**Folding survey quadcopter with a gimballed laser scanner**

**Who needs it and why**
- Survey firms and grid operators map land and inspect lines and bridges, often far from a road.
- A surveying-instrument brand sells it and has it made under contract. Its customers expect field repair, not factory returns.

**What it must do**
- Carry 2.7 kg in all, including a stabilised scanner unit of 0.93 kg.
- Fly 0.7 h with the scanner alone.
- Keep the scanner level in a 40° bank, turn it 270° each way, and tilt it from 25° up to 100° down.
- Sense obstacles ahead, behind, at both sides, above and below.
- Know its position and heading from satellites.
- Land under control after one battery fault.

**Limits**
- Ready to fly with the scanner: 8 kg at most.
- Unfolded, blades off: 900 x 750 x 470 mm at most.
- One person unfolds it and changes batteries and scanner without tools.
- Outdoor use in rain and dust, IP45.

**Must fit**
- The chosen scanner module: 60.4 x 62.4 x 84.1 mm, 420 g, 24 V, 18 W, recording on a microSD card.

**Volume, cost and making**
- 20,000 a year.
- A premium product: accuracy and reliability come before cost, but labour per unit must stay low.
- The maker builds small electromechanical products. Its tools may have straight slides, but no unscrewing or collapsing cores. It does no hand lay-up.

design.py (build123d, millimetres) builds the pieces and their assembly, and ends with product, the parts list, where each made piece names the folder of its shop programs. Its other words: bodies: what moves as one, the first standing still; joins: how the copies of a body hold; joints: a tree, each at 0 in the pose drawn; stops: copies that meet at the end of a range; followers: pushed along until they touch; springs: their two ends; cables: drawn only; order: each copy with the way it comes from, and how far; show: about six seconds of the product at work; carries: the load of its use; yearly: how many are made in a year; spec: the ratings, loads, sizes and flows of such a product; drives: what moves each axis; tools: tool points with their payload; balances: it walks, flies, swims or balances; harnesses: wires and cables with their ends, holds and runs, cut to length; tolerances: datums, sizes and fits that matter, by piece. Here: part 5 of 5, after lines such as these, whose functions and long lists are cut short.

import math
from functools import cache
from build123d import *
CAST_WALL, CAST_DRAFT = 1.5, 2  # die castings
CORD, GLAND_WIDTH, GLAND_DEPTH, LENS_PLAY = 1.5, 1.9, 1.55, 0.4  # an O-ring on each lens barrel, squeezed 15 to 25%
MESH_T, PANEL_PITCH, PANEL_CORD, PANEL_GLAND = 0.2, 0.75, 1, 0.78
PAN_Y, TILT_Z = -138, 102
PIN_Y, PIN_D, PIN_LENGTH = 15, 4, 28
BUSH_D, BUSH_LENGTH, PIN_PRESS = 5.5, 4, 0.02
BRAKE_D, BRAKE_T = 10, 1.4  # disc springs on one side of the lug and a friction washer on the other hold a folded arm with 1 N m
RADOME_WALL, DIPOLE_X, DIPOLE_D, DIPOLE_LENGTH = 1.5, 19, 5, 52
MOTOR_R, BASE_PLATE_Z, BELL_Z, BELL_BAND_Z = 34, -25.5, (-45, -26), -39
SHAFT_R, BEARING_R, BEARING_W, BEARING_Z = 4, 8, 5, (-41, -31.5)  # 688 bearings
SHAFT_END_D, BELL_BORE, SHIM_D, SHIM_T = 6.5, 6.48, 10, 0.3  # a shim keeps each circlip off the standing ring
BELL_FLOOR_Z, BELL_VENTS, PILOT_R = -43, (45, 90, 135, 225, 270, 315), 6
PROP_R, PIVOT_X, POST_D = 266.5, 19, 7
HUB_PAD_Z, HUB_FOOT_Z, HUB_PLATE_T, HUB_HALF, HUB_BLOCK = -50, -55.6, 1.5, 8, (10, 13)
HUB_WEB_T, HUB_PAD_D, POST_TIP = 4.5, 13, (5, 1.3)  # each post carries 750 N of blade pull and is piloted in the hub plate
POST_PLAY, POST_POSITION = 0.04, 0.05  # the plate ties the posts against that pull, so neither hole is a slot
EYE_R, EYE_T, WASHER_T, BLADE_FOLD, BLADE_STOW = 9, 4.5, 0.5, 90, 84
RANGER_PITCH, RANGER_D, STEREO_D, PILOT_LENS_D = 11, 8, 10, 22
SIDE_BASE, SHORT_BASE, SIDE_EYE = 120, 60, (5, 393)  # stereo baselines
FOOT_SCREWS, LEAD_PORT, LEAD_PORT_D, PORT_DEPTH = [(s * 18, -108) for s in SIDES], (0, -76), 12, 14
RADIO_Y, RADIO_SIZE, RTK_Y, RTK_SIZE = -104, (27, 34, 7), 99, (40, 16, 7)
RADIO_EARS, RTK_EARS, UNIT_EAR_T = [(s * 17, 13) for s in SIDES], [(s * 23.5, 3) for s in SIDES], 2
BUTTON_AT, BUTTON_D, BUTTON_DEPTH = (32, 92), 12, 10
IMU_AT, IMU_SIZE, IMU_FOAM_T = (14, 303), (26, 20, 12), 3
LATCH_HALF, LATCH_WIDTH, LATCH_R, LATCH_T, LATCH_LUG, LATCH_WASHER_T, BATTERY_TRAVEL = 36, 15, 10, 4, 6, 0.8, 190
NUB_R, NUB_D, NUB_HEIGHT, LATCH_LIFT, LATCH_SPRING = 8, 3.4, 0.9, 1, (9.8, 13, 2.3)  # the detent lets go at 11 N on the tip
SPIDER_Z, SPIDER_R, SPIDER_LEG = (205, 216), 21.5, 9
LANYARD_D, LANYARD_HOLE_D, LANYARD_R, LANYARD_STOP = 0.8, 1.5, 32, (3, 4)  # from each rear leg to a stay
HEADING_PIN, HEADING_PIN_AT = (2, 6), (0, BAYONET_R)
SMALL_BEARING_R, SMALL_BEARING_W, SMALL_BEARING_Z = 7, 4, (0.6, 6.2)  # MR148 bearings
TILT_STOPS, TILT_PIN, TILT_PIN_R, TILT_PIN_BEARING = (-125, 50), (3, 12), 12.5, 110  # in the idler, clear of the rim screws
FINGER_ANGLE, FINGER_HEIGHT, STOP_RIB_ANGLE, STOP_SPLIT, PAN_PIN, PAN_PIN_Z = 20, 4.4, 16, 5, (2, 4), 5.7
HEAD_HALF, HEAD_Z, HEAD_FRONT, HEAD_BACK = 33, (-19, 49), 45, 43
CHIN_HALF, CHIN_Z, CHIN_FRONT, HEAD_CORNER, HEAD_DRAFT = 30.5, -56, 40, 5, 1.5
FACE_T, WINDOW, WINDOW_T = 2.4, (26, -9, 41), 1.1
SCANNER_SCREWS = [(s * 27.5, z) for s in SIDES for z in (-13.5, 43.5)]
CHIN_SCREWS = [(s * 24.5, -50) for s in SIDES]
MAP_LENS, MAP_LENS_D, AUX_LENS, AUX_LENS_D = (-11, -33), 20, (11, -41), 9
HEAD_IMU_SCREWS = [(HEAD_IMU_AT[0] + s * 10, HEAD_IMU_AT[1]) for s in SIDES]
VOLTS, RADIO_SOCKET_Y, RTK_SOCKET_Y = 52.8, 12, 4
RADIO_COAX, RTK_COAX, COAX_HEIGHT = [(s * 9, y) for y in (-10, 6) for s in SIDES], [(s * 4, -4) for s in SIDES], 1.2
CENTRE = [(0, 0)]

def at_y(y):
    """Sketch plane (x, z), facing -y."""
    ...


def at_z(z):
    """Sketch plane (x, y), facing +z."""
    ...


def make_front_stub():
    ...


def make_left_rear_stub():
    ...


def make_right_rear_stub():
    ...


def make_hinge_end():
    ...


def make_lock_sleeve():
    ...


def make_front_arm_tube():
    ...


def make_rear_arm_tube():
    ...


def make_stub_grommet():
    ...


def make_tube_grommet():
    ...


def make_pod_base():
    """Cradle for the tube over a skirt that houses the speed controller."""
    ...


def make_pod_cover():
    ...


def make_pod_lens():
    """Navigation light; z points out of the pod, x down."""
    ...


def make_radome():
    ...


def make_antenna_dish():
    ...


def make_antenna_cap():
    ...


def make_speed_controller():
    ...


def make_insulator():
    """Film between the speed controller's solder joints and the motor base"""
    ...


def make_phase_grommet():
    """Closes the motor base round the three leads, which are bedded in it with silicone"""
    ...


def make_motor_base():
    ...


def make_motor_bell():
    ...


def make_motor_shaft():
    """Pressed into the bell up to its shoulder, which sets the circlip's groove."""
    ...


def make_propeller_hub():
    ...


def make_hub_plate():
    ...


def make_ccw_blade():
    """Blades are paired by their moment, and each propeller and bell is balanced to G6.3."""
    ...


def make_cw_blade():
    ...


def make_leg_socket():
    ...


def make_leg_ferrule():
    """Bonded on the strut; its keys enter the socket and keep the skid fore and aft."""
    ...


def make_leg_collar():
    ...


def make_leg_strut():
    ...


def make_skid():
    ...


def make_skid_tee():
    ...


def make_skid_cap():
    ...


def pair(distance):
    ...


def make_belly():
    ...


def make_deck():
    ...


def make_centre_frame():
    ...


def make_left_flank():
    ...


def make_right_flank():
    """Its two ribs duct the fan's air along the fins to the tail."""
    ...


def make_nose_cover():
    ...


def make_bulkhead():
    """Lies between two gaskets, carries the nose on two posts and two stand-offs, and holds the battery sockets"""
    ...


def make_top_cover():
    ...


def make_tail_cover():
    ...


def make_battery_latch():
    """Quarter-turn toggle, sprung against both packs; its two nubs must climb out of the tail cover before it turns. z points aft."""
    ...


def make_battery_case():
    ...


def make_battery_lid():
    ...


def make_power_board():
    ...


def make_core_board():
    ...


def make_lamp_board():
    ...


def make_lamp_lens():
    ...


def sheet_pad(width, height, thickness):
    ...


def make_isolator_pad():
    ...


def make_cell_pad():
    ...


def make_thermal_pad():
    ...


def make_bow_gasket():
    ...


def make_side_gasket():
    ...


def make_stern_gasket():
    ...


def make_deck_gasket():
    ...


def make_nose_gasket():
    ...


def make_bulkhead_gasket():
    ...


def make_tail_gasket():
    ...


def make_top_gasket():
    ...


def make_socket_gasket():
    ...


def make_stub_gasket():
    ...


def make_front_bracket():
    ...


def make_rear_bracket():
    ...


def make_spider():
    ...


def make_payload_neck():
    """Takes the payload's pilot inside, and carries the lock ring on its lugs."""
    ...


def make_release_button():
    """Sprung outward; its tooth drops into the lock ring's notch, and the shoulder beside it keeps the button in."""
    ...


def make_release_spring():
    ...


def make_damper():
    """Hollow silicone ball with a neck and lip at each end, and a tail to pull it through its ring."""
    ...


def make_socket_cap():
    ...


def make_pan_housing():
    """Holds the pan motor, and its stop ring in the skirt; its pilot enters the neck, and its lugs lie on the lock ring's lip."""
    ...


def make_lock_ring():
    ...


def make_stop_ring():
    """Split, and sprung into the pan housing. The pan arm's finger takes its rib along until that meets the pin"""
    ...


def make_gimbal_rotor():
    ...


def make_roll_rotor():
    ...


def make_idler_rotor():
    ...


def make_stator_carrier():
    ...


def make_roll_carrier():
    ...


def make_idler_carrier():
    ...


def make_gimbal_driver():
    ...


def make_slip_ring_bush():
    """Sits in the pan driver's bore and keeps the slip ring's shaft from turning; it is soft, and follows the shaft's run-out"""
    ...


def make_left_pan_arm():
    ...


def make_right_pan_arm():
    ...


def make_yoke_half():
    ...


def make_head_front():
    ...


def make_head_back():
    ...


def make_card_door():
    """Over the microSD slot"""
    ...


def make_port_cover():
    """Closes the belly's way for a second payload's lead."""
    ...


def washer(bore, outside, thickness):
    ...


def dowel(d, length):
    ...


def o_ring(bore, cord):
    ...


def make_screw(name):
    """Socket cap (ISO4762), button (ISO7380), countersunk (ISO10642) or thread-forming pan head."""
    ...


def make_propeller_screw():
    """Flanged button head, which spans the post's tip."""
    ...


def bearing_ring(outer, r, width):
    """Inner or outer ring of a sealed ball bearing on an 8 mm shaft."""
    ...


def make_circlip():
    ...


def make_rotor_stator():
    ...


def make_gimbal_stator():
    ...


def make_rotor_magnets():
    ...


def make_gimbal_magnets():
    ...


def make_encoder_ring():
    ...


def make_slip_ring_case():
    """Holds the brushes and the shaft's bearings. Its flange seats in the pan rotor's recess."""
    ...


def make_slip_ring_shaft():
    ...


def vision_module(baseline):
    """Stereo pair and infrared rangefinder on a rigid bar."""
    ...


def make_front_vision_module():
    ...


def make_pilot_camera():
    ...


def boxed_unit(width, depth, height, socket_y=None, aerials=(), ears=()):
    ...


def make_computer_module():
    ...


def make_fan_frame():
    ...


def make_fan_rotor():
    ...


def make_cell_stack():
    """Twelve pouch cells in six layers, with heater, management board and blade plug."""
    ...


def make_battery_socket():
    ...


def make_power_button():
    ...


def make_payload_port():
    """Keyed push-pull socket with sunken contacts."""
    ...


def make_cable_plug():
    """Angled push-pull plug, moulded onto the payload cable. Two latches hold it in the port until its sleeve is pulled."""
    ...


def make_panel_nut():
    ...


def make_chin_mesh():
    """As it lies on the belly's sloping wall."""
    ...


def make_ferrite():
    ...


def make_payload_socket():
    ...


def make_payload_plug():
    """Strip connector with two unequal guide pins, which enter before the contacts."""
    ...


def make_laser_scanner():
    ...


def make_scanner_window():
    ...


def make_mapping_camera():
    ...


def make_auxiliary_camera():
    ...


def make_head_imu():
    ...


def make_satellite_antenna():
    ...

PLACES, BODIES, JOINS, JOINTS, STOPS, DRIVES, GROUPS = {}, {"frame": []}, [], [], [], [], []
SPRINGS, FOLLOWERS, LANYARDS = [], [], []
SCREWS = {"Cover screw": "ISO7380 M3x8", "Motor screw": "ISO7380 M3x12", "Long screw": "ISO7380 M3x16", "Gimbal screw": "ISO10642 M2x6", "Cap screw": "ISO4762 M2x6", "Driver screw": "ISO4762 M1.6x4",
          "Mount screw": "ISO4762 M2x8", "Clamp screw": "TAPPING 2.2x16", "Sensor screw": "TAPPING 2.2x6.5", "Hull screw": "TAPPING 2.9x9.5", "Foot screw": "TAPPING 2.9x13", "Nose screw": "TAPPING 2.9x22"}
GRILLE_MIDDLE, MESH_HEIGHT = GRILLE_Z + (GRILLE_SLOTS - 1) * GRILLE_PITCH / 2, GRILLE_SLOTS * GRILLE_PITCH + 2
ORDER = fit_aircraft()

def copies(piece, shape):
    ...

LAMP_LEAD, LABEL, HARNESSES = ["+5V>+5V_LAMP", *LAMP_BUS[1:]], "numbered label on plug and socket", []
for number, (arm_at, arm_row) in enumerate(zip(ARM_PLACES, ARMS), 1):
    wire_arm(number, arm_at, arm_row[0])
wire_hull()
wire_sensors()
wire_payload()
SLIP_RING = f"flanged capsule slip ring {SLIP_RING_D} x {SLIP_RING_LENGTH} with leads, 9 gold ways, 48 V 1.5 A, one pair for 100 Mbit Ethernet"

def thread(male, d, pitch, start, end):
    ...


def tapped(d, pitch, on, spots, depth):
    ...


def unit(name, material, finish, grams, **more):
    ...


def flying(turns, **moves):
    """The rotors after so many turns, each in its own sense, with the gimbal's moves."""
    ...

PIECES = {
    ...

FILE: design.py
    "Power button": unit("sealed push button 12 mm with leads, 24 V 50 mA", "plastic", "black plastic", 3, threads=[thread(True, BUTTON_D, PANEL_PITCH, (0, 0, -1), (0, 0, -BUTTON_DEPTH))]),
    "Payload port": unit("sealed keyed push-pull panel socket 12 mm with leads, 9 female contacts, screen to ground, 24 V 2.5 A a contact", "PBT-GF30, copper", "black plastic", 4, threads=[thread(True, LEAD_PORT_D, PANEL_PITCH, (0, 0, 1), (0, 0, PORT_DEPTH))]),
    "Cable plug": unit("sealed keyed push-pull cable plug, 9 pins, angled, overmoulded, 24 V 2.5 A a contact", "PA6, copper", "black plastic", 3),
    "Panel nut": unit("panel nut M12 x 0.75, 15 across flats", "brass", "steel", 2, threads=tapped(BUTTON_D, PANEL_PITCH, at_z(0), CENTRE, 3)),
    "Panel seal": {"bought": f"ORING {BUTTON_D}x{PANEL_CORD}", "material": "rubber EPDM"},
    "Ranger seal": {"bought": f"ORING {RANGER_D - 2}x{CORD}", "material": "rubber EPDM"},
    "Stereo seal": {"bought": f"ORING {STEREO_D - 2}x{CORD}", "material": "rubber EPDM"},
    "Pilot seal": {"bought": f"ORING {PILOT_LENS_D - 2}x{CORD}", "material": "rubber EPDM"},
    "Mapping seal": {"bought": f"ORING {MAP_LENS_D - 2}x{CORD}", "material": "rubber EPDM"},
    "Intake mesh": unit("self-adhesive water-repellent vent mesh 20 x 74", "fabric", "black fabric", 0.2),
    "Tail mesh": unit("self-adhesive water-repellent vent mesh 13 x 74", "fabric", "black fabric", 0.1),
    "Chin mesh": unit("self-adhesive water-repellent vent mesh 50 x 17", "fabric", "black fabric", 0.1),
    "Pack mesh": unit("self-adhesive water-repellent vent mesh 68 x 69", "fabric", "black fabric", 0.6),
    "Ferrite": unit("clip-on ferrite bead for 3.5 mm cable", "ferrite, nylon", "black plastic", 7),
    "Lanyard stop": unit("stop sleeve, swaged on 0.8 mm stainless wire rope", "copper", "steel", 0.23),
    "Payload socket": unit("strip connector socket, 24 V 4 A", "PBT-GF30, copper", "black plastic", 6),

    "Payload plug": unit("strip connector plug with guide pins, 24 V 4 A", "PBT-GF30, copper", "black plastic", 4),
    "Gimbal stator": unit("frameless brushless gimbal motor 2606, 12 slots, 14 poles, 24 V", "electrical steel, copper", "copper", 15),
    "Gimbal magnets": unit("frameless brushless gimbal motor 2606, 12 slots, 14 poles, 24 V", "NdFeB, steel", "steel", 7.5),
    "Gimbal bearing outer ring": unit("ball bearing MR148-ZZ, 8 x 14 x 4", "bearing steel", "steel", 1.3),
    "Gimbal bearing inner ring": unit("ball bearing MR148-ZZ, 8 x 14 x 4", "bearing steel", "steel", 0.8),
    "Encoder ring": unit("two-pole ring magnet 8 x 12 x 1", "NdFeB", "steel", 0.45),
    "Slip ring case": unit(SLIP_RING, "PBT-GF30, copper", "black plastic", 1),
    "Slip ring shaft": unit(SLIP_RING, "PBT-GF30, copper", "black plastic", 0.1),
    "Laser scanner": unit("laser scanner with microSD recorder, 100BASE-T1, PPS input and CAN terminator, 450 m, 24 V 18 W", "aluminium, glass", "dark grey paint", 420,
                          threads=tapped(2, 0.4, at_y(FACE_T - HEAD_FRONT), SCANNER_SCREWS, -6) + tapped(2, 0.4, at_y(HEAD_BACK - CAST_WALL), SCANNER_SCREWS, 6)),
    "Scanner window": unit(f"coated glass window {2 * WINDOW[0]} x {WINDOW[2] - WINDOW[1]} x {WINDOW_T}, corners bevelled 2.5", "glass", "#089080 paint", 7.5),
    "Mapping camera": unit("mapping camera module 20 MP, 5 V 3 W", "aluminium, glass", "black plastic", 50, threads=tapped(2, 0.4, at_y(CAST_WALL - CHIN_FRONT), CHIN_SCREWS, -6)),
    "Auxiliary camera": unit("positioning camera module, 5 V 0.5 W", "plastic, glass", "black plastic", 4),
    "Head inertial unit": unit("survey inertial sensor unit, 5 V 0.5 W", "aluminium", "aluminium", 20, threads=tapped(2, 0.4, at_y(HEAD_BACK - CAST_WALL), HEAD_IMU_SCREWS, 7)),
    "Propeller screw": unit("flanged button head screw ISO 7380-2 M3 x 16, 10.9", "steel", "blackened steel", 1.1, threads=[thread(True, 3, 0.5, (0, 0, 0), (0, 0, -16))]),
    **{piece: {"bought": name, "finish": "blackened steel", "material": "stainless steel 304"} for piece, name in SCREWS.items()},
}

if __name__ == "__main__":
    assembly = Compound(children=[
        *copies("Belly", make_belly()),  # Belly
        *copies("Deck", make_deck()),  # Deck
        *copies("Centre frame", make_centre_frame()),  # Centre frame
        *copies("Bulkhead", make_bulkhead()),  # Bulkhead
        *copies("Left flank", make_left_flank()),  # Left flank
        *copies("Right flank", make_right_flank()),  # Right flank
        *copies("Nose cover", make_nose_cover()),  # Nose cover
        *copies("Top cover", make_top_cover()),  # Top cover
        *copies("Tail cover", make_tail_cover()),  # Tail cover
        *copies("Battery case", make_battery_case()),  # Battery case
        *copies("Battery lid", make_battery_lid()),  # Battery lid
        *copies("Battery latch", make_battery_latch()),  # Battery latch
        *copies("Lamp lens", make_lamp_lens()),  # Lamp lens
        *copies("Isolator pad", make_isolator_pad()),  # Isolator pad
        *copies("Cell pad", make_cell_pad()),  # Cell pad
        *copies("Thermal pad", make_thermal_pad()),  # Thermal pad
        *copies("Bow gasket", make_bow_gasket()),  # Bow gasket
        *copies("Side gasket", make_side_gasket()),  # Side gasket
        *copies("Stern gasket", make_stern_gasket()),  # Stern gasket
        *copies("Deck gasket", make_deck_gasket()),  # Deck gasket
        *copies("Nose gasket", make_nose_gasket()),  # Nose gasket
        *copies("Bulkhead gasket", make_bulkhead_gasket()),  # Bulkhead gasket
        *copies("Tail gasket", make_tail_gasket()),  # Tail gasket
        *copies("Top gasket", make_top_gasket()),  # Top gasket
        *copies("Socket gasket", make_socket_gasket()),  # Socket gasket
        *copies("Stub gasket", make_stub_gasket()),  # Stub gasket
        *copies("Power board", make_power_board()),  # Power board
        *copies("Core board", make_core_board()),  # Core board
        *copies("Lamp board", make_lamp_board()),  # Lamp board
        *copies("Speed controller", make_speed_controller()),  # Speed controller
        *copies("Gimbal driver", make_gimbal_driver()),  # Gimbal driver
        *copies("Front stub", make_front_stub()),  # Front stub
        *copies("Left rear stub", make_left_rear_stub()),  # Left rear stub
        *copies("Right rear stub", make_right_rear_stub()),  # Right rear stub
        *copies("Hinge end", make_hinge_end()),  # Hinge end
        *copies("Lock sleeve", make_lock_sleeve()),  # Lock sleeve
        *copies("Front arm tube", make_front_arm_tube()),  # Front arm tube
        *copies("Rear arm tube", make_rear_arm_tube()),  # Rear arm tube
        *copies("Stub grommet", make_stub_grommet()),  # Stub grommet
        *copies("Tube grommet", make_tube_grommet()),  # Tube grommet
        *copies("Phase grommet", make_phase_grommet()),  # Phase grommet
        *copies("Insulator", make_insulator()),  # Insulator
        *copies("Pod base", make_pod_base()),  # Pod base
        *copies("Pod cover", make_pod_cover()),  # Pod cover
        *copies("Pod lens", make_pod_lens()),  # Pod lens
        *copies("Radome", make_radome()),  # Radome
        *copies("Antenna dish", make_antenna_dish()),  # Antenna dish
        *copies("Antenna cap", make_antenna_cap()),  # Antenna cap
        *copies("Motor base", make_motor_base()),  # Motor base
        *copies("Motor bell", make_motor_bell()),  # Motor bell
        *copies("Motor shaft", make_motor_shaft()),  # Motor shaft
        *copies("Propeller hub", make_propeller_hub()),  # Propeller hub
        *copies("Hub plate", make_hub_plate()),  # Hub plate
        *copies("CW blade", make_cw_blade()),  # CW blade
        *copies("CCW blade", make_ccw_blade()),  # CCW blade
        *copies("Leg socket", make_leg_socket()),  # Leg socket
        *copies("Leg collar", make_leg_collar()),  # Leg collar
        *copies("Leg ferrule", make_leg_ferrule()),  # Leg ferrule
        *copies("Leg strut", make_leg_strut()),  # Leg strut
        *copies("Skid", make_skid()),  # Skid
        *copies("Skid tee", make_skid_tee()),  # Skid tee
        *copies("Skid cap", make_skid_cap()),  # Skid cap
        *copies("Front bracket", make_front_bracket()),  # Front bracket
        *copies("Rear bracket", make_rear_bracket()),  # Rear bracket
        *copies("Spider", make_spider()),  # Spider
        *copies("Payload neck", make_payload_neck()),  # Payload neck
        *copies("Damper", make_damper()),  # Damper
        *copies("Socket cap", make_socket_cap()),  # Socket cap
        *copies("Pan housing", make_pan_housing()),  # Pan housing
        *copies("Lock ring", make_lock_ring()),  # Lock ring
        *copies("Release button", make_release_button()),  # Release button
        *copies("Release spring", make_release_spring()),  # Release spring
        *copies("Stop ring", make_stop_ring()),  # Stop ring
        *copies("Gimbal rotor", make_gimbal_rotor()),  # Gimbal rotor
        *copies("Roll rotor", make_roll_rotor()),  # Roll rotor
        *copies("Idler rotor", make_idler_rotor()),  # Idler rotor
        *copies("Stator carrier", make_stator_carrier()),  # Stator carrier
        *copies("Roll carrier", make_roll_carrier()),  # Roll carrier
        *copies("Idler carrier", make_idler_carrier()),  # Idler carrier
        *copies("Slip ring bush", make_slip_ring_bush()),  # Slip ring bush
        *copies("Left pan arm", make_left_pan_arm()),  # Left pan arm
        *copies("Right pan arm", make_right_pan_arm()),  # Right pan arm
        *copies("Yoke half", make_yoke_half()),  # Yoke half
        *copies("Head front", make_head_front()),  # Head front
        *copies("Head back", make_head_back()),  # Head back
        *copies("Card door", make_card_door()),  # Card door
        *copies("Port cover", make_port_cover()),  # Port cover
        *copies("Rotor stator", make_rotor_stator()),  # Rotor stator
        *copies("Rotor magnets", make_rotor_magnets()),  # Rotor magnets
        *copies("Motor bearing outer ring", bearing_ring(True, BEARING_R, BEARING_W)),  # Motor bearing outer ring
        *copies("Motor bearing inner ring", bearing_ring(False, BEARING_R, BEARING_W)),  # Motor bearing inner ring
        *copies("Circlip", make_circlip()),  # Circlip
        *copies("Shim", washer(2 * SHAFT_R + 0.05, SHIM_D, SHIM_T)),  # Shim
        *copies("Hinge pin", dowel(PIN_D, PIN_LENGTH)),  # Hinge pin
        *copies("Tilt stop pin", dowel(*TILT_PIN)),  # Tilt stop pin
        *copies("Pan stop pin", dowel(*PAN_PIN)),  # Pan stop pin
        *copies("Heading pin", dowel(*HEADING_PIN)),  # Heading pin
        *copies("Hinge bush", washer(PIN_D + 0.04, BUSH_D, BUSH_LENGTH)),  # Hinge bush
        *copies("Hinge spring", washer(PIN_D + 0.2, BRAKE_D, BRAKE_T)),  # Hinge spring
        *copies("Hinge washer", washer(PIN_D + 0.2, BRAKE_D, BRAKE_T)),  # Hinge washer
        *copies("Blade washer", washer(POST_D + 0.4, 13, WASHER_T)),  # Blade washer
        *copies("Wave washer", washer(POST_D + 0.4, 13, WASHER_T)),  # Wave washer
        *copies("Latch washer", washer(3.2, 13, LATCH_WASHER_T)),  # Latch washer
        *copies("Latch spring", washer(*LATCH_SPRING)),  # Latch spring
        *copies("Link antenna", washer(0, DIPOLE_D, DIPOLE_LENGTH)),  # Link antenna
        *copies("Satellite antenna", make_satellite_antenna()),  # Satellite antenna
        *copies("Front vision module", make_front_vision_module()),  # Front vision module
        *copies("Side vision module", vision_module(SIDE_BASE)),  # Side vision module
        *copies("Short vision module", vision_module(SHORT_BASE)),  # Short vision module
        *copies("Pilot camera", make_pilot_camera()),  # Pilot camera
        *copies("Radio module", boxed_unit(*RADIO_SIZE, RADIO_SOCKET_Y, RADIO_COAX, RADIO_EARS)),  # Radio module
        *copies("Satellite receiver", boxed_unit(*RTK_SIZE, RTK_SOCKET_Y, RTK_COAX, RTK_EARS)),  # Satellite receiver
        *copies("Inertial module", boxed_unit(*IMU_SIZE)),  # Inertial module
        *copies("Computer module", make_computer_module()),  # Computer module
        *copies("Fan frame", make_fan_frame()),  # Fan frame
        *copies("Fan rotor", make_fan_rotor()),  # Fan rotor
        *copies("Cell stack", make_cell_stack()),  # Cell stack
        *copies("Battery socket", make_battery_socket()),  # Battery socket
        *copies("Power button", make_power_button()),  # Power button
        *copies("Payload port", make_payload_port()),  # Payload port
        *copies("Cable plug", make_cable_plug()),  # Cable plug
        *copies("Panel nut", make_panel_nut()),  # Panel nut
        *copies("Panel seal", o_ring(BUTTON_D, PANEL_CORD)),  # Panel seal
        *copies("Ranger seal", o_ring(RANGER_D - 2, CORD)),  # Ranger seal
        *copies("Stereo seal", o_ring(STEREO_D - 2, CORD)),  # Stereo seal
        *copies("Pilot seal", o_ring(PILOT_LENS_D - 2, CORD)),  # Pilot seal
        *copies("Mapping seal", o_ring(MAP_LENS_D - 2, CORD)),  # Mapping seal
        *copies("Intake mesh", sheet_pad(20, MESH_HEIGHT, MESH_T)),  # Intake mesh
        *copies("Tail mesh", sheet_pad(13, MESH_HEIGHT, MESH_T)),  # Tail mesh
        *copies("Chin mesh", make_chin_mesh()),  # Chin mesh
        *copies("Pack mesh", sheet_pad(68, 69, MESH_T)),  # Pack mesh
        *copies("Ferrite", make_ferrite()),  # Ferrite
        *copies("Lanyard stop", washer(LANYARD_D, *LANYARD_STOP)),  # Lanyard stop
        *copies("Payload socket", make_payload_socket()),  # Payload socket
        *copies("Payload plug", make_payload_plug()),  # Payload plug
        *copies("Gimbal stator", make_gimbal_stator()),  # Gimbal stator
        *copies("Gimbal magnets", make_gimbal_magnets()),  # Gimbal magnets
        *copies("Gimbal bearing outer ring", bearing_ring(True, SMALL_BEARING_R, SMALL_BEARING_W)),  # Gimbal bearing outer ring
        *copies("Gimbal bearing inner ring", bearing_ring(False, SMALL_BEARING_R, SMALL_BEARING_W)),  # Gimbal bearing inner ring
        *copies("Encoder ring", make_encoder_ring()),  # Encoder ring
        *copies("Slip ring case", make_slip_ring_case()),  # Slip ring case
        *copies("Slip ring shaft", make_slip_ring_shaft()),  # Slip ring shaft
        *copies("Laser scanner", make_laser_scanner()),  # Laser scanner
        *copies("Scanner window", make_scanner_window()),  # Scanner window
        *copies("Mapping camera", make_mapping_camera()),  # Mapping camera
        *copies("Auxiliary camera", make_auxiliary_camera()),  # Auxiliary camera
        *copies("Head inertial unit", make_head_imu()),  # Head inertial unit
        *copies("Propeller screw", make_propeller_screw()),  # Propeller screw
        *copies("Cover screw", make_screw(SCREWS["Cover screw"])),  # Cover screw
        *copies("Motor screw", make_screw(SCREWS["Motor screw"])),  # Motor screw
        *copies("Long screw", make_screw(SCREWS["Long screw"])),  # Long screw
        *copies("Gimbal screw", make_screw(SCREWS["Gimbal screw"])),  # Gimbal screw
        *copies("Cap screw", make_screw(SCREWS["Cap screw"])),  # Cap screw
        *copies("Driver screw", make_screw(SCREWS["Driver screw"])),  # Driver screw
        *copies("Mount screw", make_screw(SCREWS["Mount screw"])),  # Mount screw
        *copies("Clamp screw", make_screw(SCREWS["Clamp screw"])),  # Clamp screw
        *copies("Sensor screw", make_screw(SCREWS["Sensor screw"])),  # Sensor screw
        *copies("Hull screw", make_screw(SCREWS["Hull screw"])),  # Hull screw
        *copies("Foot screw", make_screw(SCREWS["Foot screw"])),  # Foot screw
        *copies("Nose screw", make_screw(SCREWS["Nose screw"])),  # Nose screw
    ])

product = {
    "name": "Folding survey quadcopter with gimballed laser scanner",
    "yearly": 20000,
    "pieces": PIECES,
    "bodies": BODIES,
    "joins": JOINS,
    "joints": sorted(JOINTS, key=lambda j: [j["on"] != "frame", "blade" in j["name"]]),
    "stops": STOPS,
    "springs": SPRINGS,
    "followers": FOLLOWERS,
    "cables": LANYARDS,
    "drives": DRIVES,
    "balances": True,
    "tools": [{"on": "Spider-1", "at": [0, PAN_Y, SPIDER_Z[0]], "payload_kg": 0.93}],
    "carries": [{"on": ["Belly-1"], "newtons": 17.4}],  # with the scanner, the rated 2.7 kg
    "tolerances": {"Propeller hub": {"datums": [[HUB_BLOCK[0], 0, BELL_Z[0]], [PILOT_R, 0, BELL_Z[0] - HUB_WEB_T / 2]],
                                     "features": [{"at": [x, (POST_TIP[0] - POST_PLAY) / 2, HUB_FOOT_Z - POST_TIP[1] / 2], "size": "h8", "position": POST_POSITION} for x, _ in pair(PIVOT_X)]},
                   "Hub plate": {"features": [{"at": [x, 0, HUB_PLATE_T / 2], "size": "H8", "position": POST_POSITION} for x, _ in pair(PIVOT_X)]}},
    "harnesses": HARNESSES,
    "order": ORDER,
    "show": [{"move": flying(3, tilt=-90), "seconds": 1.5, "steady": True},
             {"move": flying(6, pan=170, tilt=-45, roll=18), "seconds": 1.5, "steady": True},
             {"move": flying(10, pan=-160, tilt=-20, roll=-18), "seconds": 2, "steady": True},
             {"move": flying(13, pan=0, tilt=0, roll=0), "seconds": 1.5, "steady": True}],
    "spec": {"grams": 7230, "volts": 52.8, "watts": 760, "ip": 45, "run_hours": 0.7,
             "loads": [{"on": f"Pod base-{k}", "newtons": 40, "way": [0, 0, 1]} for k in (1, 3)]},
}
